Subject: Desk robot arm for our test benches

We run test laboratories where technicians spend much of the day moving samples between instruments. We want a six-axis robot arm that stands on the bench and does this for them. We need 100 a year, and we'll run and repair them ourselves.

The arm must carry 1 kg, gripper included, with the centre of that load up to 50 mm in front of the tool flange. It should reach at least 470 mm from its shoulder axis to the flange, and swing through at least 300° about its base. A quarter turn of the base, loaded and stretched out, should take no more than 2 s. It has to come back to a taught point within 1 mm.

Our grippers fit the ISO 9409-1-31.5-4-M5 flange. They use a 5 V servo that draws up to 1 A, with a pulse line and a three-pin M8 plug, so we need that connection at the wrist.

The arm bolts to the bench with four M6 bolts. Its fixed base, with plugs in but without the cables, must stay within 450 x 250 mm. One person has to lift it into place, so keep it under 11 kg. Supply, controller and motor drivers go in a separate cabinet behind the bench. It gives 24 V DC, and the controller's inputs work at 3.3 V.

The rooms are dry and reach 30 °C. The arm works behind a clear screen that technicians open to set it up. If the power is cut, the loaded arm may sink, but the tool must not come down faster than 100 mm/s.

Our technicians have ordinary hand tools. They must be able to change any worn or damaged piece without scrapping the pieces around it.

---

**What 1 kg asks of each joint**

The worst case is the arm held level. I set the links at 225 mm from shoulder to elbow, 232 mm to the wrist centre and 70 mm to the flange, so the reach is 527 mm. The load's centre is then 577 mm from the shoulder and gives 9.81 x 0.577 = 5.7 Nm. The links add an estimated 8.6 Nm, to be checked by weighing, so the shoulder needs about 14.3 Nm. The elbow needs 9.81 x 0.352 = 3.5 Nm for the load and an estimated 2.3 Nm for its links, or 5.8 Nm. Pitch, and roll with the tool turned square to the forearm, each see 9.81 x 0.12 = 1.2 Nm from the load.

**Gearing that fits inside the joints**

Stepper motors hold position without encoders, and their drivers suit the cabinet. The shoulder motor gives 1.9 Nm at full current. With one belt stage and no gearbox it would need at least 7.5:1. From an 18-tooth pulley that means 135 teeth of 5 mm pitch, 215 mm across, on a shoulder head of 120 mm. So a 10:1 planetary gearbox comes first and an 18:60 belt second, 33:1 in all. The belt stage also divides the gearbox's play by 3.3.

The elbow has 10:1 and a 15:48 belt. The gearbox alone would give 0.59 x 10 = 5.9 Nm before losses, which leaves nothing over 5.8 Nm.

| Axis | Needed | Running / stall torque | Belt pull at stall / allowed |
|---|---|---|---|
| Shoulder | 14.3 Nm | 20 / 20 Nm | 420 / 560 N |
| Elbow | 5.8 Nm | 8 / 8.4 Nm | 220 / 420 N |
| Roll | 1.2 Nm and the wrist | 1.8 / 2.6 Nm | no belt |
| Pitch | 1.2 Nm and the wrist | 1.7 / 1.8 Nm | 63 / 120 N |

The pull is torque over pitch radius: 20 Nm / 47.7 mm is about 420 N. The drivers' current limits are set so that a blocked motor stalls before its belt is overloaded. The running torques hold at low speed and fall towards full speed.

The gearboxes' shafts ask for still lower limits. With extra current for starting, a stalled elbow would pull 315 N on a gearbox rated for 300 N radially. The shoulder, elbow and pitch drivers are therefore limited to their running currents, which makes for slower starts. This leaves 180 of the shoulder's 600 N, 80 of the elbow's 300 N and 37 of the pitch gearbox's 100 N, and pretension must stay within that.

The elbow motor could sit at the shoulder, but its belt would then have to cross the shoulder joint. In the upper arm, 107 mm out, its 620 g cost only 0.65 Nm, so it goes there.

**A base that turns 340° with its cables inside**

A motor under the turntable would fill the centre, and the leads would have to wrap round the outside. I put it beside the drum, 140.5 mm from the turning axis, and keep a 38 mm bore through the spindle for the leads. The footprint has room for this.

Stretched out and loaded, the arm has an estimated inertia of 0.65 kg m². Reaching 60°/s in 0.3 s takes 3.5 x 0.65 = 2.3 Nm, more than the bare 1.26 Nm motor has. A 14:106 belt gives 5.5 Nm running.

Two 6812 bearings with their middles 20 mm apart carry the tipping moment: 14.3 / 0.020 = 715 N on each. Spacers of equal height lie between the inner rings and between the outer rings, so the retaining screws don't squeeze the balls. A dowel running in an arc-shaped track stops the turntable at ±170°.

**Links from printed pieces**

At 100 arms a year, 38 different plastic pieces don't justify moulds. They are filament prints in PETG, which lets one piece hold a bearing seat, a motor bay and a cable way. Bearing seats stand upright in the printer so that they come out round. The arm beam has two 5 mm walls, 66 mm wide and 67 mm apart between middles. At a shoulder stall they carry 20 / 0.067 = 299 N over 330 mm², or 0.9 MPa. Stiffness decides here, so the beam lies flat in the printer and a 10 mm plate is dowelled to each side.

Hole spacings differ a little between prints. Where two dowels locate a piece, one enters a round hole and the other a slot. Hubs have three dowels in radial slots, which centre them and share the torque.

Metal goes where a print would be too weak or too soft. The roll shaft and tool flange are turned from aluminium 6061-T6. Three motor slides are laser-cut from the same alloy. The base plate is routed plywood, 22 mm thick.

**Belts that can be changed**

Each geared belt motor is screwed to a slide. The shoulder and elbow slides come in 9 mm to slacken the belt. Their large pulleys have no flanges, so the belt slides on from the side. A wedge with a 1:5 slope, drawn up by one M4 screw, sets the tension and keeps it while the clamp screws are tightened. The lightly loaded pitch slide moves 1.5 mm each way and is only clamped. The base motor's whole stand moves in slots.

With the screen open, fingers could reach a bare base belt. The stand's top therefore extends under the belt's free runs, and a printed hood, held by three M3 screws, covers them and the motor's pulley. It ends 3 mm from the turntable's rim, and stays inside the plate's outline. The elbow's belt cover is closed too, as a window in it would expose the motor's pulley.

**Wrist**

The roll gearbox drives its shaft through an Oldham coupling, so the gearbox doesn't carry the fork. Two 6805 bearings, 31 mm apart, do that. The pitch motor lies across the fork's foot, and the flange motor sits inside the wrist. The flange has its own 6805 bearing, which takes the tool's weight; the small gearbox's shaft helps to keep it from tilting.

**Leads, boards and homing**

Wrist leads hang free for 130 mm between their ties, enough for ±150° of roll. The leads from above the turntable run down the spindle into the drum, where three keyed sockets with different pin counts take the cabinet's cables. A board in the drum feeds six Hall switches at 3.3 V for homing. A second board, on the plate, makes 5 V for the gripper. The first board and the motor connectors sit on a hatch that comes out through the plate with its leads still plugged.

**Assembly and repair**

The order is plate and drum, then deck and turntable, base motor with its belt and guard, shoulder, upper arm, forearm, fork and wrist, leads, and covers last; the leads that start inside the wrist go in before it is closed. Screws that end in a printed piece run into heat-set inserts. Bearings are pressed dry against shoulders and can be pushed out again. Only the magnets, the stop dowels and the plate's bushes are glued.

**Check against the brief**

- Load of 1 kg, 50 mm ahead: to be tested. The calculated torques suffice, with link masses still to be weighed. But the load hangs 64.5 mm in front of the flange's single bearing, which can put 9.81 x 64.5 / 17.5 = 36 N on the flange gearbox's shaft, and its rating must be checked.
- Reach of 470 mm: met, 527 mm.
- Swing of 300°: met, 340°.
- Quarter turn in 2 s: 1.8 s calculated, to be tested.
- Return within 1 mm: to be tested. One full step of the base motor is 0.24°, or 2.2 mm at full reach, so its driver is set to divide each step by eight, into 0.27 mm. Play in the gearboxes comes on top, and has to be worked out for each joint.
- ISO flange: met, with four M5 threads on a 31.5 mm circle, a 20 mm recess and a 5 mm pin hole.
- Gripper supply: a three-pin M8 socket on the wrist takes 5 V, ground and the pulse line. The circuit is planned for 1.5 A; the voltage at the wrist is to be tested.
- Four M6 bolts, 24 V and 3.3 V: met, with a 6.6 mm bore in each corner bush, 24 V motors and 3.3 V switch lines.
- Footprint of 450 x 250 mm: met, 389 x 214 mm with plugs.
- Mass under 11 kg: 9.0 kg estimated, to be weighed.
- 30 °C room: to be tested. The enclosed roll and pitch motors run at reduced current for this reason.
- Setting up with the screen open: the belts are guarded, but the links can still trap a hand. The speed that the controller may then allow must be settled before release.
- Sinking below 100 mm/s: missed at the wrist, by estimate. There are no brakes. A relay in the cabinet shorts the motor windings; I then expect about 3°/s at the shoulder and 8°/s at the elbow, roughly 80 mm/s at the load's centre, and any sinking of the pitch joint adds to that. This leaves the pitch joint 20 mm/s, or about 9.5°/s at 120 mm. With the tool turned square, shoulder and elbow bring only 56 mm/s, which leaves the roll joint 44 mm/s, or 21°/s. But the pitch motor, with an assumed winding of 6 Ω, brakes with (0.18 / (1.41 x 0.7))² / 6 x 18.75² = 1.9 Nm per rad/s, so 1.2 Nm sinks it at about 35°/s before friction. The roll motor, at an assumed 1.7 Ω, comes to 33°/s. Both need gearboxes of higher ratio before release: twice the ratio sinks a quarter as fast. The ratios, the lower current limits that go with them and the room behind the motors have to be worked out, and the sinking of all joints tested.
- Repair with hand tools: met for the shoulder, elbow and pitch belts. Work that parts a bearing from its seat, as for the flange motor, is to be tried with hand tools. Once its guard is off, the base belt has to come off over the arm, or with the motor stand and the deck taken out, which is to be tried. So is drawing out a glued stop dowel or magnet without harm to its piece.

The model doesn't yet have the wrist gearboxes of higher ratio that I ask for before release.

Of these weak spots, I accept only the last two; the first three must be settled before release:

- Belt and gearbox ratings must be checked against the parts bought, and so must the base motor's bare shaft, which its belt pulls with up to 100 N.
- The motors run open loop, so a stall loses position until the arm is homed. The controller needs a routine that checks position against the home switches.
- The elbow has a hard stop only where it folds, and the flange has none. The missing stops have to be added, as an overrun would strain the leads.
- Printed bearing seats aren't machined, so the printer's hole sizes must be calibrated.
- The hatch faces the bench, so the arm must be unbolted to open it.

design.py (build123d, millimetres) builds the pieces and their assembly, and ends with product, the parts list, where each made piece names the folder of its shop programs. Its other words: bodies: what moves as one, the first standing still; joins: how the copies of a body hold; joints: a tree, each at 0 in the pose drawn; stops: copies that meet at the end of a range; couples: gears, screws, belts and cables; cables: drawn only; order: each copy with the way it comes from, and how far; show: about six seconds of the product at work; stands: false if it is held, hung or bolted down; mounted: what a wall, door or bench holds; yearly: how many are made in a year; spec: the ratings, loads, sizes and flows of such a product; drives: what moves each axis; tools: tool points with their payload. Part 1 of 4:

FILE: design.py
"""MiKo-1: a printed six-axis desk arm, with stepper motors, toothed belts and ball bearings."""

import math
from collections import namedtuple
from functools import cache

from build123d import *


# ---------------------------------------------------------------- axes
SHOULDER_HEIGHT = 235  # above the plate
UPPER_ARM = 225
FOREARM = 232
WRIST_TO_FLANGE = 70
POSE = {"base": -4, "shoulder": 158, "elbow": -105, "roll": 100, "pitch": -90, "flange": 0}
LIMITS = {"base": (-170, 170), "shoulder": (5, 175), "elbow": (-125, 75), "roll": (-150, 150), "pitch": (-100, 100), "flange": (-170, 170)}
HOME = {"base": -167, "elbow": -122, "roll": 140, "pitch": -95, "flange": -150}  # where each magnet faces its switch, at one end of the travel
SHOULDER_FLAG = range(100, 173, 18)  # a row of magnets keeps the shoulder's switch on from upright to the rear stop

# ---------------------------------------------------------------- standard parts
Bearing = namedtuple("Bearing", "bore outside width land")  # land: the inner ring's outside
BASE_BEARING = Bearing(60, 78, 10, 66)  # 6812
ARM_BEARING = Bearing(45, 58, 7, 49.5)  # 6809
ROLL_BEARING = Bearing(25, 37, 7, 28.8)  # 6805
PITCH_BEARING = Bearing(30, 37, 4, 32.4)  # 6706
FLANGE_BEARING = ROLL_BEARING

# gear, barrel: the gearbox's length, and its diameter if it is round; key: DIN 6885, or 0 for a flat; circle, first: through the four face screws, and the first one's angle
Motor = namedtuple("Motor", "side length gear barrel pilot shaft key reach thread circle first")
BASE_MOTOR = Motor(57, 56, 0, 0, 38.1, 8, 0, 30, 4, 47.14 * math.sqrt(2), 45)  # NEMA 23
SHOULDER_MOTOR = Motor(57, 76, 70, 0, 38.1, 14, 5, 30, 5, 47.14 * math.sqrt(2), 45)  # NEMA 23
ELBOW_MOTOR = Motor(42.3, 48, 40, 0, 25, 10, 3, 20, 3, 34, 0)  # NEMA 17
ROLL_MOTOR = Motor(42.3, 40, 30, 0, 25, 8, 0, 18, 3, 34, 0)  # NEMA 17
PITCH_MOTOR = Motor(42.3, 25, 27, 36, 22, 8, 0, 18, 3, 28, 45)  # NEMA 17
FLANGE_MOTOR = Motor(28, 32, 36, 27.7, 14, 6, 0, 19, 3, 22, 45)  # NEMA 11
MOTOR_TAP = 2  # depth of the tapped face holes, in diameters
MOTOR_FLANGE, MOTOR_FLANGE_HOLE = 5, 5.1  # a bare NEMA 23 has plain holes

Tooth = namedtuple("Tooth", "name pitch cord groove depth back")  # cord: from the pulley's tips out to the pitch line
HTD = Tooth("HTD 5M", 5, 0.57, 3.2, 2.2, 1.7)
GT5 = Tooth("5GT", 5, 0.57, 3.2, 2, 1.9)  # works at up to 28 N a mm of width
GT3 = Tooth("3GT", 3, 0.38, 2, 1.25, 1.25)  # 20 N a mm; the groove lies 0.1 clear of the belt's tooth all round
Stage = namedtuple("Stage", "tooth width small large centres length")
BASE_STAGE = Stage(HTD, 15, 14, 106, 140.5, 620)  # its free runs lie in a guard
SHOULDER_STAGE = Stage(GT5, 20, 18, 60, 104.6, 415)
ELBOW_STAGE = Stage(GT5, 15, 15, 48, 118.3, 400)
PITCH_STAGE = Stage(GT3, 6, 16, 60, 68.8, 258)
PULLEY_RIM = 1.5

# A gearbox is screwed to a slide, whose x points to the large pulley. edge: half of its outline; clamps, span: where its screws stand;
# slack: how far it comes in to fit the belt; take_up: how far it can go out
Slide = namedtuple("Slide", "thick edge clamps span slack take_up")
SHOULDER_SLIDE = Slide(5, ((-31, 46), (-5, 46), (18, 31), (31, 31), (31, 12), (44, 12)), (-13,), 38, 9, 2)
ELBOW_SLIDE = Slide(3, ((-22, 32), (25, 32), (34, 20)), (-7, 19), 27, 9, 2)
PITCH_SLIDE = Slide(3, ((-15, 16), (-13, 28), (13, 28), (15, 16)), (-7, 7), 23.5, 1.5, 1.5)
SLIDE_CORNER, SLIDE_PLAY = 2, 0.3
WEDGE_LENGTH, WEDGE_WIDTH, WEDGE_THIN, WEDGE_SLOPE, WEDGE_GAP = 24, 14, 12, 1 / 5, 12  # gap: to the slide, with a new belt

CLEARANCE = {3: 3.4, 4: 4.5, 5: 5.5, 6: 6.6}
COARSE = {3: 3.6, 4: 4.8, 5: 5.8}  # ISO 273, for screws that stand far from what locates their piece
CAP_HEAD = {3: 5.5, 4: 7, 5: 8.5, 6: 10}  # ISO 4762
Washer = namedtuple("Washer", "bore outside thick")
WASHERS = {3: Washer(3.2, 7, 0.5), 4: Washer(4.3, 9, 0.8), 5: Washer(5.3, 10, 1), 6: Washer(6.4, 12, 1.6)}  # ISO 7089
INSERT_LENGTH = {3: 4, 4: 6, 5: 8}
DOWEL_LENGTH = {4: 10, 6: 16}  # ISO 2338
SLOT_FLOAT = 1
PRESS, METAL_PRESS = 0.04, 0.01  # interference of a bearing ring or dowel in a print, and of a ring on a turned seat
GLUE_PLAY = 0.1
RING_NIP = 0.2  # how far a shaft stops short of the cap that clamps its ring
MAGNET_D, MAGNET_HEIGHT, SHAFT_MAGNET_FLOOR = 6, 3, 9
SWITCH_LENGTH, SWITCH_WIDTH, SWITCH_HEIGHT, SWITCH_EAR, SWITCH_HOLES = 24, 8, 4, 2, 17
LEAD_IN, TIE_HOLE = 0.5, 3.5
PORT_D, PORT_LENGTH = 10, 16  # passes a lead's plug of 12 x 6 or 7 x 9

# ---------------------------------------------------------------- plate and base (z from the plate's top)
PLATE_LEFT, PLATE_RIGHT, PLATE_FRONT, PLATE_BACK = -292, 86, -92, 108
PLATE_THICK, PLATE_CORNER, BUSH_INSET = 22, 12, 14
BUSH_D, BUSH_LENGTH, BUSH_FLANGE_D, BUSH_FLANGE, BUSH_GLUE = 10, 20, 14, 1.5, 0.1
TNUT_D, TNUT_FLANGE_D, TNUT_SINK = 7.5, 19, 3
BOARD_NUT_D, BOARD_NUT_SINK = 12, 8
WELL_WIDTH, WELL_FRONT, WELL_BACK, WELL_CORNER = 84, -72, 68, 6  # through the plate, under the drum
HATCH_THICK, HATCH_PLAY, HATCH_INSET = 4, 1.5, 7
DRUM_R, DRUM_HEIGHT, DRUM_WALL = 85, 69, 5
DECK_RIM, DECK_HUB_D, DECK_BOTTOM, DECK_LIP = 14, 100, 37, 2
SEAT_LIP_D, RETAINER, SPINDLE_BORE, FUNNEL_D = 73, 4, 38, 88
TABLE_BOTTOM, TABLE_TOP, TABLE_FLANGE, TABLE_R = 71, 94, 6, 86.5
BASE_BELT_Z = 72.5
STAND_HEIGHT, STAND_TOP, STAND_BACK, STAND_FRONT, STAND_HALF = 63, 6, -37, 17, 34
FOOT_R, FOOT_RIM, FOOT_LIP, FOOT_FLARE, STAND_TRAVEL = 54, 7, 17, 28, 4
GUARD_TOP, GUARD_FRONT, GUARD_HALF, GUARD_GAP = 92.5, 78, 71, 3  # front, half: its widest corners, from the motor's axis; gap: to the turntable
SOCKET_Z, SOCKET_ANGLES, SOCKET_SEAT, SOCKET_BACK = 30, (90, 65, 40), 83.5, 78.5
SOCKET_POLES = (15, 14, 12)  # no plug fits another's socket
PLUG_LENGTH = 38
BOARD_THICK, BOARD_LIFT, BOARD_CORNER = 1.6, 4, 2
HOME_BOARD_SIZE, HOME_BOARD_AT = (76, 40), (0, -38)
TOOL_BOARD_SIZE, TOOL_BOARD_AT = (76, 40), (-238, 36)
LEAD_SOCKET_SIZE, RACK_PITCH, RACK_Y, RACK_Z = (7, 9, 17), 9, 20, 14  # the six motors' sockets on the hatch
BASE_SENSE_R, BASE_STOP_R = 62, 45

# ---------------------------------------------------------------- shoulder (origin on axis 2, z along it, y up)
HEAD_R, WAIST, NECK_R, FLARE_R, FLARE_Y = 60, 41, 70, 45, -117
SHOULDER_FLOOR = TABLE_TOP - SHOULDER_HEIGHT
BLOCK_HALF, SIDE_PLATE, PLATE_POCKET, SHOULDER_HALF = 34, 10, 7, 72
SADDLE_R, SLIDE_FLOOR, CABLE_BAY = 50, 4, 96
TUNNEL_FLOOR = -SHOULDER_STAGE.centres - SHOULDER_MOTOR.side / 2 - SHOULDER_SLIDE.take_up - 0.5
COVER_WALL, SHOULDER_EDGE, COVER_FOOT = 2.5, 9, 72
CAP_D, CAP_THICK, CAP_HOLE = 66, 6.5, 46
SHOULDER_SENSE_R, SHOULDER_BELT_Z = 39, 55.5
HUB_CIRCLE, HUB_BORE, TRUNNION_FLANGE = 34, 20, 6
LUG_WIDTH, LUG_THICK, LUG_HEIGHT, RIM_HEIGHT = 10, 6, 10, 2  # on the side plates, for the covers
WAIST_Y = -70
SHOULDER_LEAD_AT, BACK_PORT_AT = (49, -98), (DRUM_R, SHOULDER_FLOOR + 16, 0)  # where the home switch's lead leaves the cover, and goes in again

# ---------------------------------------------------------------- upper arm (origin on axis 2, x to the elbow)
ARM_DEPTH, ARM_START, ELBOW_R, ARM_BLEND = 36, 62, 47, 100  # depths are from the centre line
BEAM_HALF, BEAM_END, BEAM_WALL, ROOT_R, ROOT_WINDOW, ARM_HALF = 33, 162, 5, 44, 30, 70
ARM_EDGE, ARM_END_R, ARM_CORNER = 11, 17, 6
ELBOW_CAP_D, ELBOW_CAP = 45, 6
ARM_PORT_X, ELBOW_SENSE_R, ELBOW_BELT_Z = 155, 37, 56
STOP_PAD = (15, 15)  # on the beam's end: the elbow folds against it
ELBOW_MOTOR_X = UPPER_ARM - ELBOW_STAGE.centres

# ---------------------------------------------------------------- forearm (origin on axis 3, x along axis 4)
HOUSING_R, HOUSING_END, HOUSING_DEPTH, HOUSING_HALF = 45, 47, 33, 32
HOUSING_WALL, HOUSING_BACK, MOTOR_BAY = 6, -30, 21.75
TUBE_END, TUBE_HALF, TUBE_CORNER = 127, 31, 7
TUBE_DEPTHS = ((HOUSING_END, 26), (80, 24.5), (TUBE_END, 30))
TIE_X, TIE_Y, ROLL_LEAD_Y = 111, 20, -28.5
ROLL_SEATS, ROLL_SENSE_X, ROLL_STOP_R = (81, 112), 100, 24.5
EYE_X, EYE_Z, EYE_BORE, EYE_WALL, EYE_LENGTH = 96, -40, 16, 5, 10
COUPLING_X, COUPLING_D, COUPLING_LENGTH, COUPLING_HUB = 48, 25, 28, 11
STUB_D, STUB_PLAY, STUB_END = 10, 0.02, 77
SHAFT_START = COUPLING_X + COUPLING_LENGTH - COUPLING_HUB
SHAFT_END, SHAFT_BODY_D, SHAFT_COLLAR_D, SHAFT_SPIGOT_D, SHAFT_FLAT = 140, 24.6, 28.5, 24.9, 9
SHAFT_FLANGE_D, SHAFT_FLANGE, SHAFT_CIRCLE = 44, 8, 36
DRIVE_FLAT = 0.5  # depth of the flat under a set screw
CLIP_GROOVE_D, CLIP_GROOVE = 23.9, 1.3  # DIN 471 for a 25 shaft

# ---------------------------------------------------------------- fork (origin on axis 3, z along axis 5)
FORK_START, FORK_SLOT, FORK_DEPTH, FORK_HEAD_R = 128, 189, 31, 34
SLOT_HALF, CHEEK, FORK_HALF, DOME_HALF, FORK_WALL, FORK_END_R = 24, 7, 41, 49, 1.6, 9
ARCH_LENGTH, ARCH_HALF, ARCH_DEEP = 22, 21, 5
PITCH_MOTOR_X, PITCH_MOTOR_Z, PITCH_BAY_TOP = FOREARM - PITCH_STAGE.centres, 20.5, 12
PITCH_TRAVEL = PITCH_SLIDE.slack + PITCH_SLIDE.take_up
PITCH_BELT_Z, PITCH_SENSE_R, PITCH_STOP_R = 31.5, 22.5, 26
CHEEK_PILOT_D, CHEEK_PILOT_PLAY, CHEEK_BOSS_D, CHEEK_PILOT, FORK_TIE_X, PINION_HOLE = 6.4, 0.2, 5.8, 2, 142, 19

# ---------------------------------------------------------------- wrist (origin at the wrist centre, x along axis 6)
WRIST_R, WRIST_HALF, WRIST_WALL, WRIST_CROWN = 38, 23.2, 4.7, 2
NOSE_END, NOSE_DEPTH, NOSE_CORNER, NOSE_CAP, NOSE_BORE = 55, 22, 7, 5.5, 34
GEAR_FACE, GEAR_WALL = 38, 4
PIVOT_BORE, PIVOT_CIRCLE, PITCH_PULLEY_FACE = 20, 20, 38
PIVOT_END = SLOT_HALF + PITCH_BEARING.width - RING_NIP
TOOL_SOCKET_SPOT, TOOL_SOCKET_BOSS, TOOL_SOCKET_WALL = (28, -29), 16, 3.5  # beside the nose, where its plug clears the fork
FLANGE_D, FLANGE_THICK, FLANGE_COLLAR, FLANGE_LENGTH, FLANGE_SET_Z = 40, 9, 2, 27.5, -23.5
FLANGE_SEAT = -FLANGE_THICK - FLANGE_COLLAR - FLANGE_BEARING.width  # the rear face of its bearing
FLANGE_CIRCLE, FLANGE_RECESS_D, FLANGE_RECESS, FLANGE_THREAD, FLANGE_PIN = 31.5, 20, 3, 5, 5  # ISO 9409-1-31.5-4-M5

# ---------------------------------------------------------------- frames
FLIP_X, FLIP_Y, Z_TO_X = Rot(180, 0, 0), Rot(0, 180, 0), Rot(0, 90, 0)
BASE = Pos(0, 0, PLATE_THICK)
STAND = BASE * Pos(-BASE_STAGE.centres, 0, 0)
TURRET = BASE * Rot(0, 0, POSE["base"])
SHOULDER = TURRET * Pos(0, 0, SHOULDER_HEIGHT) * Rot(90, 0, 0)
ARM = SHOULDER * Rot(0, 0, POSE["shoulder"])
FORE = ARM * Pos(UPPER_ARM, 0, 0) * Rot(0, 0, POSE["elbow"])
FORK = FORE * Rot(POSE["roll"], 0, 0)
WRIST = FORK * Pos(FOREARM, 0, 0) * Rot(0, 0, POSE["pitch"])
FLANGE = WRIST * Pos(WRIST_TO_FLANGE, 0, 0) * Z_TO_X * Rot(0, 0, POSE["flange"])

SHOULDER_SEAM = BLOCK_HALF + SIDE_PLATE
ARM_SEAM = BEAM_HALF + SIDE_PLATE
FORK_SEAM = SLOT_HALF + CHEEK
JOURNAL = SHOULDER_SEAM - BEAM_HALF  # the same at the elbow
SHOULDER_FACE = SHOULDER_BELT_Z + SHOULDER_STAGE.width / 2 + 0.5 - BEAM_HALF  # of the large pulleys, from their hubs
ELBOW_FACE = ELBOW_BELT_Z + ELBOW_STAGE.width / 2 + 0.5 - HOUSING_HALF

# The face of each motor and of each hub, with z along the shaft.
SHOULDER_SLIDE_AT = FLIP_Y * Pos(0, -SHOULDER_STAGE.centres, BLOCK_HALF + SLIDE_FLOOR) * Rot(0, 0, 90)
ELBOW_SLIDE_AT = Pos(ELBOW_MOTOR_X, 0, ARM_SEAM)
BASE_MOTOR_AT = Pos(0, 0, STAND_HEIGHT - STAND_TOP)
SHOULDER_MOTOR_AT = SHOULDER_SLIDE_AT * Rot(0, 0, 90)
ELBOW_MOTOR_AT = ELBOW_SLIDE_AT * Rot(0, 0, 180)
ROLL_MOTOR_AT = Pos(HOUSING_END - HOUSING_WALL, 0, 0) * Z_TO_X * Rot(0, 0, -90)
PITCH_MOTOR_AT = Pos(PITCH_MOTOR_X, 0, PITCH_MOTOR_Z)
FLANGE_MOTOR_AT = Pos(GEAR_FACE, 0, 0) * Z_TO_X * Rot(0, 0, 90)
BEAM_HUBS = [side * Pos(0, 0, BEAM_HALF) for side in (Pos(), FLIP_X)]
HOUSING_HUBS = [side * Pos(0, 0, HOUSING_HALF) for side in (Pos(), FLIP_X)]

# The thin end of each wedge, with z to its screw and x from the gearbox to the ramp.
SHOULDER_WEDGE_AT = SHOULDER_SLIDE_AT * Pos((SHOULDER_MOTOR.side + WEDGE_THIN) / 2, 0, -WEDGE_GAP)
ELBOW_WEDGE_AT = ELBOW_SLIDE_AT * Pos((ELBOW_MOTOR.side + WEDGE_THIN) / 2, 0, -WEDGE_GAP)

# Home switches, each on the face that carries it, and the floors of their magnets' pockets.
BASE_SWITCH_AT = Pos(0, BASE_SENSE_R, DRUM_HEIGHT - DRUM_WALL) * FLIP_X
SHOULDER_SWITCH_AT = Pos(0, -SHOULDER_SENSE_R, SHOULDER_SEAM - SWITCH_HEIGHT - 1)
ELBOW_SWITCH_AT = Pos(UPPER_ARM - ELBOW_SENSE_R, 0, ARM_SEAM - SWITCH_HEIGHT - 1) * Rot(0, 0, 90)
ROLL_SWITCH_AT = Pos(ROLL_SENSE_X, -22, 0) * Rot(90, 0, 0) * Rot(0, 0, 90)
PITCH_SWITCH_AT = Pos(FOREARM - PITCH_SENSE_R, 0, FORK_SEAM) * Rot(0, 0, 90)
FLANGE_SWITCH_AT = Pos(WRIST_TO_FLANGE + FLANGE_SET_Z, NOSE_DEPTH, 0) * Rot(-90, 0, 0) * Rot(0, 0, 90)
BASE_MAGNET_AT = Rot(0, 0, -HOME["base"]) * Pos(0, BASE_SENSE_R, TABLE_BOTTOM + MAGNET_HEIGHT) * FLIP_X
SHOULDER_MAGNETS = [BEAM_HUBS[0] * Rot(0, 0, -angle) * Pos(0, -SHOULDER_SENSE_R, -MAGNET_HEIGHT - 0.2) for angle in SHOULDER_FLAG]
ELBOW_MAGNET_AT = Rot(0, 0, -HOME["elbow"]) * HOUSING_HUBS[1] * Pos(-ELBOW_SENSE_R, 0, -MAGNET_HEIGHT)
ROLL_MAGNET_AT = Rot(0, 0, -HOME["roll"]) * Pos(0, -SHAFT_MAGNET_FLOOR, ROLL_SENSE_X) * Rot(90, 0, 0)
PITCH_MAGNET_AT = Rot(0, 0, HOME["pitch"]) * Pos(-PITCH_SENSE_R, 0, WRIST_HALF - MAGNET_HEIGHT)
FLANGE_MAGNET_AT = Rot(0, 0, -HOME["flange"]) * Pos(0, SHAFT_MAGNET_FLOOR, FLANGE_SET_Z) * Rot(-90, 0, 0)


# ================================================================ fastenings
# A place is the middle of a head's seat, with z out of the hole; grip reaches from there to the insert, nut or thread.
# Set screws, and the screws of hubs, motors, slides, wedges, side plates and the fork, are bought with a nylon locking patch.
Screws = namedtuple("Screws", "standard d length grip places")
# A dowel's place is where it leaves the piece that it is pressed into, with z the way it points; held is how deep it sits there.
Dowels = namedtuple("Dowels", "d held places tight", defaults=[PRESS])


def on(z, spots, side=Pos()):
    return [Pos(x, y, z) * side for x, y in spots]


def facing(point, way):
    return Location(Plane(origin=point, z_dir=way))


def pointing(place, point):
    """The place, turned about its z until its x points at the point."""
    return Location(Plane(origin=place.position, x_dir=point - place.position, z_dir=place.z_axis.direction))


def radial(r, z, angles):
    return [Rot(0, 0, a) * Pos(r, 0, z) * Z_TO_X for a in angles]


def ring(d, count, start=0):
    return [(d / 2 * math.cos(a), d / 2 * math.sin(a)) for a in (math.radians(start + 360 * k / count) for k in range(count))]


def grid(xs, ys):
    return [(x, y) for x in xs for y in ys]


def both(size):
    return (-size, size)


def head_d(standard, d):
    return {"ISO4762": CAP_HEAD.get(d), "ISO7380": 1.9 * d, "ISO10642": 2.24 * d, "ISO4026": d}[standard]


def face_spots(motor):
    return ring(motor.circle, 4, motor.first)


def face_screws(motor, at, standard, length, grip):
    return Screws(standard, motor.thread, length, grip, [at * p for p in on(grip, face_spots(motor))])


def clamp_screws(slide, at, d, length, floor=0):
    """On washers in the slots of a slide, and through a floor under it."""
    seat = slide.thick + WASHERS[d].thick
    return Screws("ISO4762", d, length, seat + floor, [at * p for p in on(seat, grid(slide.clamps, both(slide.span)))])


def wedge_screw(at, slide):
    return Screws("ISO4762", 4, 30, WEDGE_GAP + slide.thick, [at * Pos(0, 0, WEDGE_GAP + slide.thick)])


def hub_screws(length, grip):
    return Screws("ISO4762", 5, length, grip, on(grip, ring(HUB_CIRCLE, 3, 45)))


def board_spots(size):
    return grid(both(size[0] / 2 - 4), both(size[1] / 2 - 4))


BUSH_SPOTS = grid((PLATE_LEFT + BUSH_INSET, PLATE_RIGHT - BUSH_INSET), (PLATE_FRONT + BUSH_INSET, PLATE_BACK - BUSH_INSET))
DRUM_SPOTS, STAND_SPOTS = grid(both(60), both(30)), grid([0], both(44))
TNUT_SPOTS = DRUM_SPOTS + [(x - BASE_STAGE.centres, y) for x, y in STAND_SPOTS]
TOOL_BOARD_SPOTS = [(TOOL_BOARD_AT[0] + x, TOOL_BOARD_AT[1] + y) for x, y in board_spots(TOOL_BOARD_SIZE)]
HOME_BOARD_SPOTS = [(HOME_BOARD_AT[0] + x, HOME_BOARD_AT[1] + y) for x, y in board_spots(HOME_BOARD_SIZE)]
DECK_ANGLES = [22.5 + 45 * k for k in range(8)]
SOCKETS = radial(SOCKET_SEAT, SOCKET_Z, SOCKET_ANGLES)
ARM_PLATE_SPOTS, ARM_DOWEL_SPOTS = grid((89, 136), both(29)), [(70, 28), (154, -28)]
BLOCK_FOOT_X = 66
SHAFT_SPOTS = ring(SHAFT_CIRCLE, 4, 45)
TOOL_SOCKET_AT = Pos(*TOOL_SOCKET_SPOT, 0) * Z_TO_X
LEAD_SOCKETS = [Pos(RACK_PITCH * (k - 2.5), RACK_Y, RACK_Z) * Rot(90, 0, 0) for k in range(6)]

BLOCK_DOWELS = Dowels(6, 8, [facing((x, SHOULDER_FLOOR, 0), (0, 1, 0)) for x in both(BLOCK_FOOT_X)])
SHOULDER_PLATE_DOWELS = Dowels(6, 8, on(BLOCK_HALF, grid(both(35), [-54])))
HUB_DOWELS = Dowels(6, 8, on(0, ring(HUB_CIRCLE, 3, 105), FLIP_X))
ARM_PLATE_DOWELS = Dowels(6, 8, on(BEAM_HALF, ARM_DOWEL_SPOTS))
TUBE_DOWELS = Dowels(4, 5, [facing((HOUSING_END, 0, z), (1, 0, 0)) for z in both(26.5)])
PITCH_PULLEY_DOWELS = Dowels(4, 5, on(PIVOT_END, ring(PIVOT_CIRCLE, 3, 60)))
# No other piece keeps a stop's dowel in its hole, so it is glued.
BASE_STOP = Dowels(6, 10.5, [Pos(BASE_STOP_R, 0, TABLE_BOTTOM) * FLIP_X], -GLUE_PLAY)
ROLL_STOP = Dowels(4, 6, [facing((FORK_START, -ROLL_STOP_R, 0), (-1, 0, 0))], -GLUE_PLAY)
PITCH_STOP = Dowels(4, 6, [Pos(PITCH_STOP_R, 0, WRIST_HALF)], -GLUE_PLAY)

DRUM_BOLTS = Screws("ISO4762", 6, 25, DRUM_WALL + WASHERS[6].thick, on(DRUM_WALL + WASHERS[6].thick, DRUM_SPOTS))
STAND_BOLTS = Screws("ISO4762", 6, 25, FOOT_RIM + WASHERS[6].thick, on(FOOT_RIM + WASHERS[6].thick, STAND_SPOTS))
GUARD_SCREWS = Screws("ISO4762", 3, 25, 21, on(STAND_HEIGHT + 21, [(-27, 0), (40, 22), (40, -22)]))  # behind the pulley, and between the belt's runs
TOOL_BOARD_SCREWS = Screws("ISO4762", 3, 25, 0, on(BOARD_LIFT + BOARD_THICK, TOOL_BOARD_SPOTS))
HOME_BOARD_SCREWS = Screws("ISO4762", 3, 6, BOARD_THICK, on(DRUM_WALL + BOARD_LIFT + BOARD_THICK, HOME_BOARD_SPOTS))
HATCH_SCREWS = Screws("ISO4762", 3, 8, HATCH_THICK, on(-HATCH_THICK, grid(both(WELL_WIDTH / 2 - HATCH_INSET), (WELL_FRONT + HATCH_INSET, WELL_BACK - HATCH_INSET)), FLIP_X))
DECK_SCREWS = Screws("ISO7380", 4, 10, 3.2, radial(DRUM_R - 2, DRUM_HEIGHT - DECK_RIM / 2, DECK_ANGLES))
RETAINER_SCREWS = Screws("ISO4762", 4, 10, RETAINER, on(DECK_BOTTOM - RETAINER, ring((DECK_HUB_D + BASE_BEARING.outside) / 2, 6), FLIP_X))
SPINDLE_SCREWS = Screws("ISO4762", 4, 10, RETAINER + RING_NIP, on(DECK_BOTTOM - RETAINER, ring((BASE_BEARING.bore + SPINDLE_BORE) / 2, 4, 45), FLIP_X))
BLOCK_SCREWS = Screws("ISO4762", 5, 20, 12, [facing((x, SHOULDER_FLOOR + 12, z), (0, 1, 0)) for x, z in grid(both(BLOCK_FOOT_X), both(18))])
SHOULDER_PLATE_SCREWS = Screws("ISO4762", 5, 12, 5, on(BLOCK_HALF + 5, grid(both(24), [-57]) + grid(both(57), [-129])))
WAIST_SCREWS = Screws("ISO4762", 3, 8, COVER_WALL + 0.05, [facing((s * WAIST, WAIST_Y, SHOULDER_SEAM + LUG_HEIGHT / 2), (s, 0, 0)) for s in both(1)])
CROWN_SCREWS = Screws("ISO10642", 3, 8, COVER_WALL + 0.1, [facing((0, HEAD_R, SHOULDER_SEAM + LUG_HEIGHT / 2), (0, 1, 0))])
CAP_SCREWS = Screws("ISO7380", 3, 6, COVER_WALL, on(SHOULDER_HALF - COVER_WALL, ring(54, 3, 90), FLIP_X))
TRUNNION_SCREWS = hub_screws(20, JOURNAL + 1)
SHOULDER_PULLEY_SCREWS = hub_screws(35, SHOULDER_FACE - 5)
ELBOW_PULLEY_SCREWS = hub_screws(40, ELBOW_FACE + 2)
ELBOW_CAP_SCREWS = Screws("ISO4762", 5, 10, 2, on(ELBOW_FACE + 2, [(0, 0)]))
ARM_PLATE_SCREWS = Screws("ISO4762", 4, 12, 6, on(BEAM_HALF + 6, ARM_PLATE_SPOTS))
ARM_COVER_SCREWS = Screws("ISO10642", 3, 8, COVER_WALL + 0.05, [facing((x, s * ARM_DEPTH, ARM_SEAM + LUG_HEIGHT / 2), (0, s, 0)) for x, s in grid((76, 150), both(1))])
BACK_SCREWS = Screws("ISO4762", 3, 8, 3, [facing((HOUSING_BACK - 3, s * 26.5, s * 13), (-1, 0, 0)) for s in both(1)])
TUBE_SCREWS = Screws("ISO4762", 4, 70, 63, [facing((HOUSING_END + 63, y, z), (1, 0, 0)) for y, z in grid(both(12), both(26.5))])
FORK_SCREWS = Screws("ISO4762", 4, 20, 12, [facing((134, SHAFT_FLAT + 12, z), (0, 1, 0)) for z in both(5)])
SHAFT_SCREWS = Screws("ISO4762", 4, 16, 8, [Z_TO_X * p for p in on(FORK_START + 8, SHAFT_SPOTS)])
CHEEK_SCREWS = Screws("ISO4762", 3, 10, 4 + CHEEK_PILOT, on(SLOT_HALF + 4, grid([134], both(22)) + grid([184], both(26.3))))
SLOTTED_PILOT, *CHEEK_BOSSES, ROUND_PILOT = CHEEK_SCREWS.places
FORK_COVER_SCREWS = Screws("ISO4762", 3, 8, 4, on(FORK_SEAM + 4, grid((143, 197), both(25.8))))
PITCH_PULLEY_SCREWS = Screws("ISO4762", 3, 10, 6, on(PIVOT_END + 6, ring(PIVOT_CIRCLE, 3)))
WRIST_SCREWS = Screws("ISO4762", 3, 25, 20, on(20, grid([-17], both(25)) + grid([0], both(30))))
NOSE_SCREWS = Screws("ISO4762", 3, 10, NOSE_CAP, [Z_TO_X * p for p in on(NOSE_END + NOSE_CAP, grid(both(17.5), both(16.5)))])
SWITCH_SCREWS = Screws("ISO7380", 3, 6, SWITCH_EAR, on(SWITCH_EAR, grid(both(SWITCH_HOLES / 2), [0])))
BASE_MOTOR_SCREWS = Screws("ISO4762", BASE_MOTOR.thread, 10, MOTOR_FLANGE, [BASE_MOTOR_AT * p for p in on(-MOTOR_FLANGE, face_spots(BASE_MOTOR), FLIP_X)])
SHOULDER_MOTOR_SCREWS = face_screws(SHOULDER_MOTOR, SHOULDER_MOTOR_AT, "ISO10642", 12, SHOULDER_SLIDE.thick)
ELBOW_MOTOR_SCREWS = face_screws(ELBOW_MOTOR, ELBOW_MOTOR_AT, "ISO10642", 8, ELBOW_SLIDE.thick)
ROLL_MOTOR_SCREWS = face_screws(ROLL_MOTOR, ROLL_MOTOR_AT, "ISO10642", 10, HOUSING_WALL)
PITCH_MOTOR_SCREWS = face_screws(PITCH_MOTOR, PITCH_MOTOR_AT, "ISO7380", 8, PITCH_SLIDE.thick)
FLANGE_MOTOR_SCREWS = face_screws(FLANGE_MOTOR, FLANGE_MOTOR_AT, "ISO10642", 8, GEAR_WALL)
SHOULDER_CLAMP_SCREWS = clamp_screws(SHOULDER_SLIDE, SHOULDER_SLIDE_AT, 5, 20, SLIDE_FLOOR)
ELBOW_CLAMP_SCREWS = clamp_screws(ELBOW_SLIDE, ELBOW_SLIDE_AT, 4, 10)
PITCH_CLAMP_SCREWS = clamp_screws(PITCH_SLIDE, PITCH_MOTOR_AT, 3, 8)
SHOULDER_WEDGE_SCREWS = wedge_screw(SHOULDER_WEDGE_AT, SHOULDER_SLIDE)
ELBOW_WEDGE_SCREWS = wedge_screw(ELBOW_WEDGE_AT, ELBOW_SLIDE)

# Threads in the two turned pieces, and in the coupling.
TAPPED_DEPTH, DRILLED_DEPTH = 10, 13
SHAFT_TAPS = [Z_TO_X.inverse() * p * Pos(0, 0, -FORK_SCREWS.grip) for p in FORK_SCREWS.places]
COUPLING_TAPS = [facing((0, -COUPLING_D / 2, z), (0, -1, 0)) for z in (COUPLING_HUB / 2, COUPLING_LENGTH - COUPLING_HUB / 2)]
FLANGE_SET_TAPS = radial(FLANGE_BEARING.bore / 2, FLANGE_SET_Z, (0, 90))
FLANGE_SPOTS, FLANGE_PIN_SPOT = ring(FLANGE_CIRCLE, 4, 45), (0, -FLANGE_CIRCLE / 2)

TOOL_BOARD = BASE * Pos(*TOOL_BOARD_AT, BOARD_LIFT)
HOME_BOARD = BASE * Pos(*HOME_BOARD_AT, DRUM_WALL + BOARD_LIFT)


# ================================================================ features
CUT, KEEP = Mode.SUBTRACT, Mode.INTERSECT
UPRIGHT = (Align.CENTER, Align.CENTER, Align.MIN)


def disc(d, z0, z1, spots=((0, 0),), mode=Mode.ADD):
    with Locations(*[(x, y, z0) for x, y in spots]):
        Cylinder(d / 2, z1 - z0, align=UPRIGHT, mode=mode)


def hole(d, z0, z1, spots=((0, 0),)):
    disc(d, z0, z1, spots, CUT)


def block(x0, x1, y0, y1, z0, z1, mode=Mode.ADD):
    with Locations((x0, y0, z0)):
        Box(x1 - x0, y1 - y0, z1 - z0, align=Align.MIN, mode=mode)


def bore(places, d, z0, z1, mode=CUT):
    """A round hole (or boss) along the z of each place."""
    with Locations(*[p * Pos(0, 0, z0) for p in places]):
        Cylinder(d / 2, z1 - z0, align=UPRIGHT, mode=mode)


def slot(places, width, travel, z0, z1):
    """A slot along the x of each place."""
    with BuildSketch(*[Plane(p * Pos(0, 0, z0)) for p in places]) as slots:
        SlotCenterToCenter(travel, width)
    extrude(slots.sketch, z1 - z0, mode=CUT)


def gable(d, start, way, length):
    """A pointed roof over a hole that lies in the printer."""
    with BuildSketch(Plane(origin=start, x_dir=(0, 0, 1), z_dir=way)) as roof:
        Rectangle(d / 2, d / 2, align=Align.MIN, rotation=-45)
    extrude(roof.sketch, length, mode=CUT)


def layer(sketch, z0, z1, mode=Mode.ADD, place=Pos()):
    extrude(place * Pos(0, 0, z0) * sketch, z1 - z0, dir=place.z_axis.direction, mode=mode)


def turned(profile, place=Pos(), mode=Mode.ADD):
    """A body of revolution from (radius, z) corners, about the z of a place."""
    with BuildSketch(Plane(place * Rot(90, 0, 0))) as section:
        Polygon(*profile, align=None)
    revolve(section.sketch, Axis(place), mode=mode)


def corners(sketch, where):
    return [v for v in sketch.vertices() if where(v.X, v.Y)]


def top_edges(part):
    return part.faces().sort_by(Axis.Z)[-1].outer_wire().edges()


def lead_in(d, z, way=1, place=Pos()):
    """The chamfer at the mouth of a bore that opens at z, upward or (way = -1) downward."""
    turned([(0, z - way * LEAD_IN), (d / 2, z - way * LEAD_IN), (d / 2 + LEAD_IN, z), (0, z)], place, CUT)


def bearing_seat(bearing, floor, mouth, lip, spot=(0, 0)):
    """A press seat, and behind it a lip that touches the outer ring only."""
    way, r, inner = math.copysign(1, mouth - floor), (bearing.outside - PRESS) / 2, (bearing.outside + bearing.land) / 4
    turned([(0, lip), (inner, lip), (inner, floor), (r, floor), (r, mouth - way * LEAD_IN), (r + LEAD_IN, mouth), (0, mouth)], Pos(*spot, 0), CUT)


def screw_holes(screws, room=0, frame=Pos(), series=CLEARANCE):
    """Clearance holes, with room for the heads above them."""
    places, head = [frame * p for p in screws.places], head_d(screws.standard, screws.d)
    bore(places, series[screws.d], -screws.grip - 0.5, 0.5)
    if screws.standard == "ISO10642":
        for place in places:
            turned([(0, -head / 2), (head / 2, 0), (head / 2, 1), (0, 1)], place, CUT)
    elif room:
        bore(places, head + 0.8, 0, room)


def insert_holes(screws, frame=Pos()):
    """Holes for heat-set inserts, 1 deeper than insert and screw."""
    depth = max(screws.grip + INSERT_LENGTH[screws.d], screws.length) + 1
    bore([frame * p for p in screws.places], screws.d + 1, -depth, 0.5 - screws.grip)


def dowel_seats(dowels, frame=Pos()):
    """Blind holes, into which the dowels are pushed home."""
    bore([frame * p for p in dowels.places], dowels.d - dowels.tight, -dowels.held, 0)


def dowel_holes(dowels, frame=Pos()):
    """The other piece's holes: a push fit without play, which goes on although the spacings of two prints differ.
    Two dowels take a round hole and a slot that points at it; three take radial slots, which centre a hub and share its torque."""
    places, depth = [frame * p for p in dowels.places], DOWEL_LENGTH[dowels.d] - dowels.held + 0.5
    middle = sum((p.position for p in places), Vector()) / len(places)
    if len(places) == 2:
        fixed = places.pop(0)
        bore([fixed], dowels.d, 0, depth)
        lead_in(dowels.d, 0, -1, fixed)
    for place in places:
        mouth = pointing(place, middle)
        slot([mouth], dowels.d, SLOT_FLOAT, 0, depth)
        with BuildSketch(Plane(mouth)) as rim:
            SlotCenterToCenter(SLOT_FLOAT, dowels.d + 2 * LEAD_IN)
        extrude(rim.sketch, LEAD_IN, taper=45, mode=CUT)


def stop_track(axis, stop, r, z0, z1, place=Pos()):
    """An arc in which a dowel runs clear, and whose ends stop it at the limits of the axis."""
    low, high = LIMITS[axis]
    short = math.degrees(0.5 / r)
    with BuildSketch() as track:
        with BuildLine(mode=Mode.PRIVATE) as middle:
            CenterArc((0, 0), r, low + short, high - low - 2 * short)
        SlotArc(middle.wire(), stop.d + 1)
    layer(track.sketch, z0, z1, CUT, place)


def port(places, z0, z1):
    slot(places, PORT_D, PORT_LENGTH - PORT_D, z0, z1)


def magnet_pocket(place):
    bore([place], MAGNET_D + GLUE_PLAY, 0, MAGNET_HEIGHT + 1)


def switch_pocket(place, depth):
    with Locations(place):
        Box(SWITCH_LENGTH + 2, SWITCH_WIDTH + 1, depth, align=UPRIGHT, mode=CUT)
    insert_holes(SWITCH_SCREWS, place)


def sloped(place, near, far, flat, width, mode):
    """Between a wedge's slope and the plane x = flat, from z = near to z = far."""
    with BuildSketch(Plane(place * Rot(90, 0, 0))) as side_view:
        Polygon((flat, near), (WEDGE_THIN / 2 - near * WEDGE_SLOPE, near), (WEDGE_THIN / 2 - far * WEDGE_SLOPE, far), (flat, far), align=None)
    extrude(side_view.sketch, width / 2, both=True, mode=mode)


def tip_r(tooth, count):
    return count * tooth.pitch / (2 * math.pi) - tooth.cord


def toothed(tooth, count):
    """The outline of a timing pulley."""
    r = tip_r(tooth, count)
    with BuildSketch() as outline:
        Circle(r)
        with PolarLocations(r - tooth.depth + tooth.groove / 2, count, start_angle=180 / count):
            Circle(tooth.groove / 2, mode=CUT)
    return outline.sketch


def printed_teeth(stage):
    """The outline of a large pulley of 5 mm pitch."""
    tooth, count = stage.tooth, stage.large
    half = [(0.3, tooth.groove / 2 + 0.35), (-tooth.depth, tooth.groove / 2 - 0.5)]  # straight flanks, 0.1 clear of the belt's round teeth
    with BuildSketch() as outline:
        Circle(tip_r(tooth, count))
        with PolarLocations(tip_r(tooth, count), count, start_angle=180 / count):
            Polygon(*half, *[(x, -y) for x, y in reversed(half)], align=None, mode=CUT)
    return outline.sketch


def rounded_box(length, depth, radius, at=(0, 0)):
    with BuildSketch() as outline:
        with Locations(at):
            RectangleRounded(length, depth, radius)
    return outline.sketch


def mirrored(half):
    """The corners of an outline that is symmetric about x, counter-clockwise from those of its +y half."""
    return [*((x, -y) for x, y in half), *reversed(half)]


def slide_room(slide):
    """What a slide sweeps, with its play."""
    widest = max(range(len(slide.edge)), key=lambda k: slide.edge[k][1])
    with BuildSketch() as room:
        Polygon(*mirrored([(x - slide.take_up if k <= widest else x + slide.slack, y) for k, (x, y) in enumerate(slide.edge)]), align=None)
        fillet(room.vertices(), SLIDE_CORNER)
        offset(amount=SLIDE_PLAY)
    return room.sketch


def motor_slide(slide, at, motor, clamps, *screws):
    """A plate on a gearbox's pilot, with slots for its clamp screws and holes for the other screws."""
    middles = [x + (slide.take_up - slide.slack) / 2 for x in slide.clamps]
    with BuildPart() as plate:
        with BuildSketch() as blank:
            Polygon(*mirrored(slide.edge), align=None)
            fillet(blank.vertices(), SLIDE_CORNER)
            Circle(motor.pilot / 2 + 0.1, mode=CUT)
            with Locations(*grid(middles, both(slide.span))):
                SlotCenterToCenter(slide.slack + slide.take_up, CLEARANCE[clamps.d], mode=CUT)
        extrude(amount=slide.thick)
        for some in screws:
            screw_holes(some, frame=at.inverse())
    return plate.part


# ================================================================ outer shapes, from which plates and covers are cut
def shoulder_outline(inset=0):
    """Round head, waist and flared foot."""
    with BuildSketch() as outline:
        Circle(HEAD_R - inset)
        Rectangle(2 * (WAIST - inset), -SHOULDER_FLOOR, align=(Align.CENTER, Align.MAX))
        with Locations((0, SHOULDER_FLOOR)):
            Rectangle(2 * DRUM_R + 10, FLARE_Y - inset - SHOULDER_FLOOR, align=(Align.CENTER, Align.MIN))
        fillet(corners(outline, lambda x, y: abs(x) < HEAD_R and -HEAD_R < y < -1), NECK_R + inset)
        fillet(corners(outline, lambda x, y: abs(x) < HEAD_R and y < FLARE_Y + 1), FLARE_R + inset)
    return outline.sketch


@cache
def shoulder_skin(inset=0):
    """The half on the +z side; its foot is trimmed round to the turntable."""
    with BuildPart() as skin:
        layer(shoulder_outline(inset), 0, SHOULDER_HALF - inset)
        fillet([e for e in top_edges(skin) if e.center().Y > FLARE_Y - inset - 1], SHOULDER_EDGE - inset)
        turned([(DRUM_R - inset, SHOULDER_FLOOR), (2 * DRUM_R, SHOULDER_FLOOR), (2 * DRUM_R, WAIST_Y), (DRUM_R - inset, WAIST_Y)], Rot(-90, 0, 0) * Rot(0, 0, 90), CUT)
    return skin.part


def arm_outline(inset=0, start=ARM_START):
    """A straight bar that swells into the elbow."""
    with BuildSketch() as outline:
        with Locations((start + inset, 0)):
            Rectangle(UPPER_ARM - start - inset, 2 * (ARM_DEPTH - inset), align=(Align.MIN, Align.CENTER))
        with Locations((UPPER_ARM, 0)):
            Circle(ELBOW_R - inset)
        fillet(corners(outline, lambda x, y: BEAM_END < x < UPPER_ARM), ARM_BLEND + inset)
        fillet(corners(outline, lambda x, y: x < ARM_START + ARM_CORNER), ARM_CORNER - inset)
    return outline.sketch


@cache
def arm_skin(inset=0):
    """The cover on the +z side: round edges, and a rounder end at the shoulder."""
    top, start = ARM_HALF - inset, ARM_START + inset
    with BuildPart() as skin:
        layer(arm_outline(inset, start=0), ARM_SEAM, top)
        block(0, ARM_START / 2, -ELBOW_R, ELBOW_R, 0, ARM_HALF, CUT)
        fillet([e for e in top_edges(skin) if e.center().X > ARM_START], ARM_EDGE - inset)
        with BuildSketch(Plane.XZ) as side_view:
            with Locations((start, 0)):
                Rectangle(2 * UPPER_ARM, top, align=Align.MIN)
            fillet(corners(side_view, lambda x, y: x < UPPER_ARM and y > 1), ARM_END_R - inset)
        extrude(amount=ELBOW_R + 1, both=True, mode=KEEP)
        layer(arm_outline(inset), 0, ARM_HALF + 1, KEEP)
    return skin.part


def housing_outline():
    """The elbow's barrel, tapering to the face that takes the tube."""
    turn = math.atan2(HOUSING_DEPTH, HOUSING_END) + math.acos(HOUSING_R / math.hypot(HOUSING_END, HOUSING_DEPTH))
    x, y = HOUSING_R * math.cos(turn), HOUSING_R * math.sin(turn)
    with BuildSketch() as outline:
        with BuildLine():
            Polyline((x, -y), (HOUSING_END, -HOUSING_DEPTH), (HOUSING_END, HOUSING_DEPTH), (x, y))
            ThreePointArc((x, y), (-HOUSING_R, 0), (x, -y))
        make_face()
    return outline.sketch


@cache
def housing_skin():
    with BuildPart() as skin:
        layer(housing_outline(), -HOUSING_HALF, HOUSING_HALF)
        fillet([e for e in skin.edges() if abs(e.center().Z) > HOUSING_HALF - 1 and e.center().X < HOUSING_END - 1], 3)
    return skin.part


@cache
def tube_skin():
    """A waisted tube with round corners."""
    upper, lower = TUBE_DEPTHS, [(x, -y) for x, y in TUBE_DEPTHS]
    with BuildPart() as skin:
        with BuildSketch():
            with BuildLine():
                ThreePointArc(*upper)
                ThreePointArc(*lower)
                Line(upper[0], lower[0])
                Line(upper[-1], lower[-1])
            make_face()
        extrude(amount=TUBE_HALF, both=True)
        fillet(skin.edges().filter_by(GeomType.CIRCLE), TUBE_CORNER)
    return skin.part


def fork_outline(inset=0):
    """A cheek: straight from the roll plane, round about the pitch axis."""
    with BuildSketch() as outline:
        with Locations((FORK_START + inset, 0)):
            Rectangle(FOREARM - FORK_START - inset, 2 * (FORK_DEPTH - inset), align=(Align.MIN, Align.CENTER))
        with Locations((FOREARM, 0)):
            Circle(FORK_HEAD_R - inset)
        fillet(corners(outline, lambda x, y: FORK_SLOT < x < FOREARM), 50 + inset)
    return outline.sketch


@cache
def fork_skin(inset=0):
    """The cover on the +z side: round at its foot, low along the belt, domed over the pulley."""
    low, high, reach = FORK_HALF - inset, DOME_HALF - inset, FOREARM - FORK_START + FORK_DEPTH
    with BuildPart() as skin:
        with BuildSketch(Plane.XZ.shift_origin((FOREARM, 0, 0))):
            with BuildLine():
                Polyline((56, low), (reach, low), (reach, SLOT_HALF), (0, SLOT_HALF), (0, high), (8, high))
                crown = TangentArc((8, high), (26, high - 5), tangent=(1, 0))
                TangentArc((56, low), crown @ 1, tangent=(-1, 0))
            make_face()
        revolve(axis=Axis((FOREARM, 0, 0), (0, 0, 1)))
        layer(fork_outline(inset), SLOT_HALF, DOME_HALF + 1, KEEP)
        rim = [e for f in skin.faces() if abs(f.normal_at().Z) < 0.01 and f.center().X > FORK_START + 5 for e in f.edges() if e.bounding_box().min.Z > FORK_SEAM]
        fillet(rim, 7 - inset)
        with BuildSketch(Plane.XZ) as side_view:
            with Locations((FORK_START + inset, low)):
                Rectangle(FORK_END_R - inset, FORK_END_R - inset, align=(Align.MIN, Align.MAX))
            with Locations((FORK_START + FORK_END_R, FORK_HALF - FORK_END_R)):
                Circle(FORK_END_R - inset, mode=CUT)
        extrude(side_view.sketch, FORK_HEAD_R, both=True, mode=CUT)
        split(bisect_by=Plane.XY.offset(FORK_SEAM))
    return skin.part


@cache
def wrist_skin():
    """The half on the +z side: a crowned drum with the nose of axis 6."""
    with BuildPart() as skin:
        block(0, NOSE_END, -NOSE_DEPTH, NOSE_DEPTH, 0, WRIST_HALF)
        fillet(skin.edges().filter_by(Axis.X).group_by(Axis.Z)[-1], NOSE_CORNER)
        turned([(0, 0), (WRIST_R, 0), (WRIST_R - WRIST_CROWN, WRIST_HALF - 2), (WRIST_R - WRIST_CROWN - 2, WRIST_HALF), (0, WRIST_HALF)])
    return skin.part


def guard_flare(inset=0):
    """Round the base motor's pulley and the free runs of its belt; the inset one runs out through the front."""
    with BuildSketch() as outline:
        Polygon(*mirrored([(x + inset, y - inset) for x, y in ((STAND_BACK, STAND_HALF), (STAND_FRONT, STAND_HALF), (GUARD_FRONT, GUARD_HALF))]), align=None)
        fillet(corners(outline, lambda x, y: x < 0), 5 - inset)
    return outline.sketch


def guard_outline():
    """The same, clear of the turntable."""
    with BuildSketch() as outline:
        add(guard_flare())
        with Locations((BASE_STAGE.centres, 0)):
            Circle(TABLE_R + GUARD_GAP, mode=CUT)
    return outline.sketch


@cache
def stand_skin():
    """A tower on a flared round foot."""
    with BuildPart() as skin:
        with BuildSketch(Plane.XZ):
            with BuildLine():
                Polyline((STAND_HALF - 1, FOOT_FLARE), (0, FOOT_FLARE), (0, 0), (FOOT_R, 0), (FOOT_R, FOOT_RIM))
                RadiusArc((FOOT_R, FOOT_RIM), (STAND_HALF - 1, FOOT_FLARE), 80)
            make_face()
        revolve(axis=Axis.Z)
        layer(rounded_box(STAND_FRONT - STAND_BACK, 2 * STAND_HALF, 5, ((STAND_FRONT + STAND_BACK) / 2, 0)), 0, STAND_HEIGHT)
        layer(guard_outline(), STAND_HEIGHT - STAND_TOP, STAND_HEIGHT)  # closes the belt's guard from below
    return skin.part


# ================================================================ plate and base
def well_outline(inset=0):
    return rounded_box(WELL_WIDTH - 2 * inset, WELL_BACK - WELL_FRONT - 2 * inset, WELL_CORNER - inset, (0, (WELL_FRONT + WELL_BACK) / 2))

def make_base_plate():
    with BuildPart() as plate:
        with BuildSketch(Plane.XY.shift_origin(((PLATE_LEFT + PLATE_RIGHT) / 2, (PLATE_FRONT + PLATE_BACK) / 2, 0))):
            RectangleRounded(PLATE_RIGHT - PLATE_LEFT, PLATE_BACK - PLATE_FRONT, PLATE_CORNER)
        extrude(amount=PLATE_THICK)
        hole(BUSH_D, 0, PLATE_THICK, BUSH_SPOTS)
        hole(TNUT_D, 0, PLATE_THICK, TNUT_SPOTS)
        hole(TNUT_FLANGE_D + 1, 0, TNUT_SINK, TNUT_SPOTS)
        hole(CLEARANCE[3], 0, PLATE_THICK, TOOL_BOARD_SPOTS)
        hole(BOARD_NUT_D, 0, BOARD_NUT_SINK, TOOL_BOARD_SPOTS)
        layer(well_outline(), 0, PLATE_THICK, CUT)
    return plate.part


def make_corner_bush():
    """An M6 bolt through each holds the plate to the bench."""
    r, flange, inner = (BUSH_D - BUSH_GLUE) / 2, BUSH_FLANGE_D / 2, CLEARANCE[6] / 2
    with BuildPart() as bush:
        turned([(inner, -BUSH_LENGTH), (r - LEAD_IN, -BUSH_LENGTH), (r, LEAD_IN - BUSH_LENGTH), (r, 0), (flange, 0), (flange, BUSH_FLANGE), (inner, BUSH_FLANGE)])
    return bush.part


def make_base_drum():
    inner, ledge = DRUM_R - DRUM_WALL, DRUM_HEIGHT - DECK_RIM
    with BuildPart() as drum:
        turned([(0, 0), (DRUM_R - LEAD_IN, 0), (DRUM_R, LEAD_IN), (DRUM_R, DRUM_HEIGHT - 1), (DRUM_R - 1, DRUM_HEIGHT), (inner + LEAD_IN, DRUM_HEIGHT), (inner, DRUM_HEIGHT - LEAD_IN),
                (inner, ledge), (inner - 3, ledge), (inner - 3, ledge - 2), (inner, ledge - 6), (inner, DRUM_WALL), (0, DRUM_WALL)])
        layer(rounded_box(HOME_BOARD_SIZE[0] + 3, HOME_BOARD_SIZE[1] + 3, BOARD_CORNER, HOME_BOARD_AT), 0, DRUM_WALL, CUT)
        layer(rounded_box(60, 72, 12, (0, 29)), 0, DRUM_WALL, CUT)  # reaches the base's switch and the sockets' nuts
        insert_holes(HATCH_SCREWS)
        hole(CLEARANCE[6], 0, DRUM_WALL, DRUM_SPOTS)
        screw_holes(DECK_SCREWS, room=3)
        bore(SOCKETS, 29, SOCKET_BACK - SOCKET_SEAT, -1.5, Mode.ADD)  # flat pads for the three GX20 sockets
        bore(SOCKETS, 25, 0, 3)
        bore(SOCKETS, 20.3, -10, 0)
        port([p * Rot(0, 0, 90) for p in radial(DRUM_R, 11, [180]) + radial(DRUM_R, 14, [140])], -10, 1)  # base motor lead, tool leads
    return drum.part


def make_board_hatch():
    """Closes the drum from below; the home board and the motors' sockets come out with it through the plate."""
    wide, high, long = LEAD_SOCKET_SIZE
    half = 2.5 * RACK_PITCH + wide / 2 + 2.5
    with BuildPart() as hatch:
        layer(well_outline(HATCH_PLAY), -HATCH_THICK, 0)
        disc(9, 0, DRUM_WALL + BOARD_LIFT, HOME_BOARD_SPOTS)
        block(-half, half, RACK_Y + 2, RACK_Y + long / 2 + 2, 0, RACK_Z + high / 2 + 2)
        with Locations(*LEAD_SOCKETS):
            Box(wide - PRESS, high - PRESS, 2 * long, mode=CUT)
        insert_holes(HOME_BOARD_SCREWS)
        screw_holes(HATCH_SCREWS)
    return hatch.part


def make_bearing_deck():
    r, under = DRUM_R - DRUM_WALL - 0.1, DRUM_HEIGHT - DRUM_WALL
    with BuildPart() as deck:
        turned([(0, DECK_BOTTOM), (DECK_HUB_D / 2, DECK_BOTTOM), (DECK_HUB_D / 2, under - 8), (DECK_HUB_D / 2 + 6, under), (r - 8, under), (r - 8, DRUM_HEIGHT - DECK_RIM), (r - LEAD_IN, DRUM_HEIGHT - DECK_RIM),
                (r, DRUM_HEIGHT - DECK_RIM + LEAD_IN), (r, DRUM_HEIGHT), (0, DRUM_HEIGHT)], Rot(0, 0, 10))
        with BuildSketch(*[Plane.XZ.rotated((0, 0, angle)) for angle in DECK_ANGLES]):  # a rib behind each screw
            Polygon((DECK_HUB_D / 2 - 1, DECK_BOTTOM + 2), (r - 7, DRUM_HEIGHT - DECK_RIM + 1), (r - 7, under), (DECK_HUB_D / 2 - 1, under), align=None)
        extrude(amount=2.5, both=True)
        bearing_seat(BASE_BEARING, DRUM_HEIGHT - DECK_LIP, DECK_BOTTOM, DRUM_HEIGHT)
        stop_track("base", BASE_STOP, BASE_STOP_R, under + 0.5, DRUM_HEIGHT)
        insert_holes(DECK_SCREWS)
        insert_holes(RETAINER_SCREWS)
        insert_holes(SWITCH_SCREWS, BASE_SWITCH_AT)
    return deck.part


def base_spacer(inside, outside):
    """The two spacers are printed side by side, so that they come out equally high."""
    with BuildPart() as spacer:
        with BuildSketch():
            Circle(outside / 2)
            Circle(inside / 2, mode=CUT)
        extrude(amount=DRUM_HEIGHT - DECK_LIP - DECK_BOTTOM - 2 * BASE_BEARING.width)
    return spacer.part


def make_bearing_spacer():
    """Between the outer rings."""
    return base_spacer(SEAT_LIP_D, BASE_BEARING.outside - 0.3)


def make_spindle_spacer():
    """Between the inner rings: the spindle cap tightens against it, not against the balls."""
    return base_spacer(BASE_BEARING.bore + 0.3, BASE_BEARING.land)


def make_bearing_retainer():
    with BuildPart() as retainer:
        with BuildSketch(Plane.XY.offset(DECK_BOTTOM - RETAINER)):
            Circle(DECK_HUB_D / 2)
            Circle(SEAT_LIP_D / 2, mode=CUT)
        extrude(amount=RETAINER)
        screw_holes(RETAINER_SCREWS)
    return retainer.part


def make_spindle_cap():
    with BuildPart() as cap:
        with BuildSketch(Plane.XY.offset(DECK_BOTTOM - RETAINER)):
            Circle(BASE_BEARING.land / 2)
            Circle(SPINDLE_BORE / 2, mode=CUT)
        extrude(amount=RETAINER)
        screw_holes(SPINDLE_SCREWS)
    return cap.part


def make_turntable():
    """The pulley of axis 1 on a hollow spindle; a funnel leads the cables in."""
    seat, land, step = (BASE_BEARING.bore + PRESS) / 2, BASE_BEARING.land / 2, DRUM_HEIGHT - DECK_LIP
    end = DECK_BOTTOM + RING_NIP
    to_table = TURRET.inverse() * SHOULDER
    with BuildPart() as table:
        layer(printed_teeth(BASE_STAGE), TABLE_BOTTOM, TABLE_TOP - TABLE_FLANGE)
        disc(2 * TABLE_R, TABLE_TOP - TABLE_FLANGE, TABLE_TOP)
        turned([(0, end), (seat - LEAD_IN, end), (seat, end + LEAD_IN), (seat, step), (land, step), (land, TABLE_BOTTOM), (0, TABLE_BOTTOM)])
        turned([(0, DECK_BOTTOM), (SPINDLE_BORE / 2, DECK_BOTTOM), (SPINDLE_BORE / 2, step), (FUNNEL_D / 2, TABLE_TOP), (0, TABLE_TOP)], mode=CUT)
        with BuildSketch(Plane.XY.offset(TABLE_BOTTOM)):  # pockets from below
            Polygon((6, 46), (41, 25), (73, 25), (47, 62), (6, 77), align=None)
            mirror(about=Plane.XZ)
            mirror(about=Plane.YZ)
            with Locations((BASE_MAGNET_AT.position.X, BASE_MAGNET_AT.position.Y)):
                Circle(9, mode=CUT)
        extrude(amount=TABLE_TOP - TABLE_FLANGE - TABLE_BOTTOM, mode=CUT)
        insert_holes(SPINDLE_SCREWS)
        insert_holes(BLOCK_SCREWS, to_table)
        dowel_seats(BLOCK_DOWELS, to_table)
        dowel_seats(BASE_STOP)
        magnet_pocket(BASE_MAGNET_AT)
    return table.part


def make_motor_stand():
    half = BASE_MOTOR.side / 2 + 0.5
    with BuildPart() as stand:
        add(stand_skin())
        block(-half, half, -half, half, 0, STAND_HEIGHT - STAND_TOP, CUT)
        block(STAND_FRONT, FOOT_R, -FOOT_R, FOOT_R, FOOT_LIP, FOOT_FLARE + 1, CUT)
        block(0, FOOT_R, -7, 7, 0, FOOT_FLARE, CUT)  # the motor's lead
        hole(BASE_MOTOR.pilot + 0.3, 0, STAND_HEIGHT)
        insert_holes(BASE_MOTOR_SCREWS)
        insert_holes(GUARD_SCREWS)
        slot(on(0, STAND_SPOTS), CLEARANCE[6], STAND_TRAVEL, 0, FOOT_RIM)
        for x, y in STAND_SPOTS:  # seats for the washers, open to the rim
            layer(rounded_box(13 + STAND_TRAVEL, 33, 6, (x, y + math.copysign(10, y))), FOOT_RIM, FOOT_FLARE, CUT)
    return stand.part
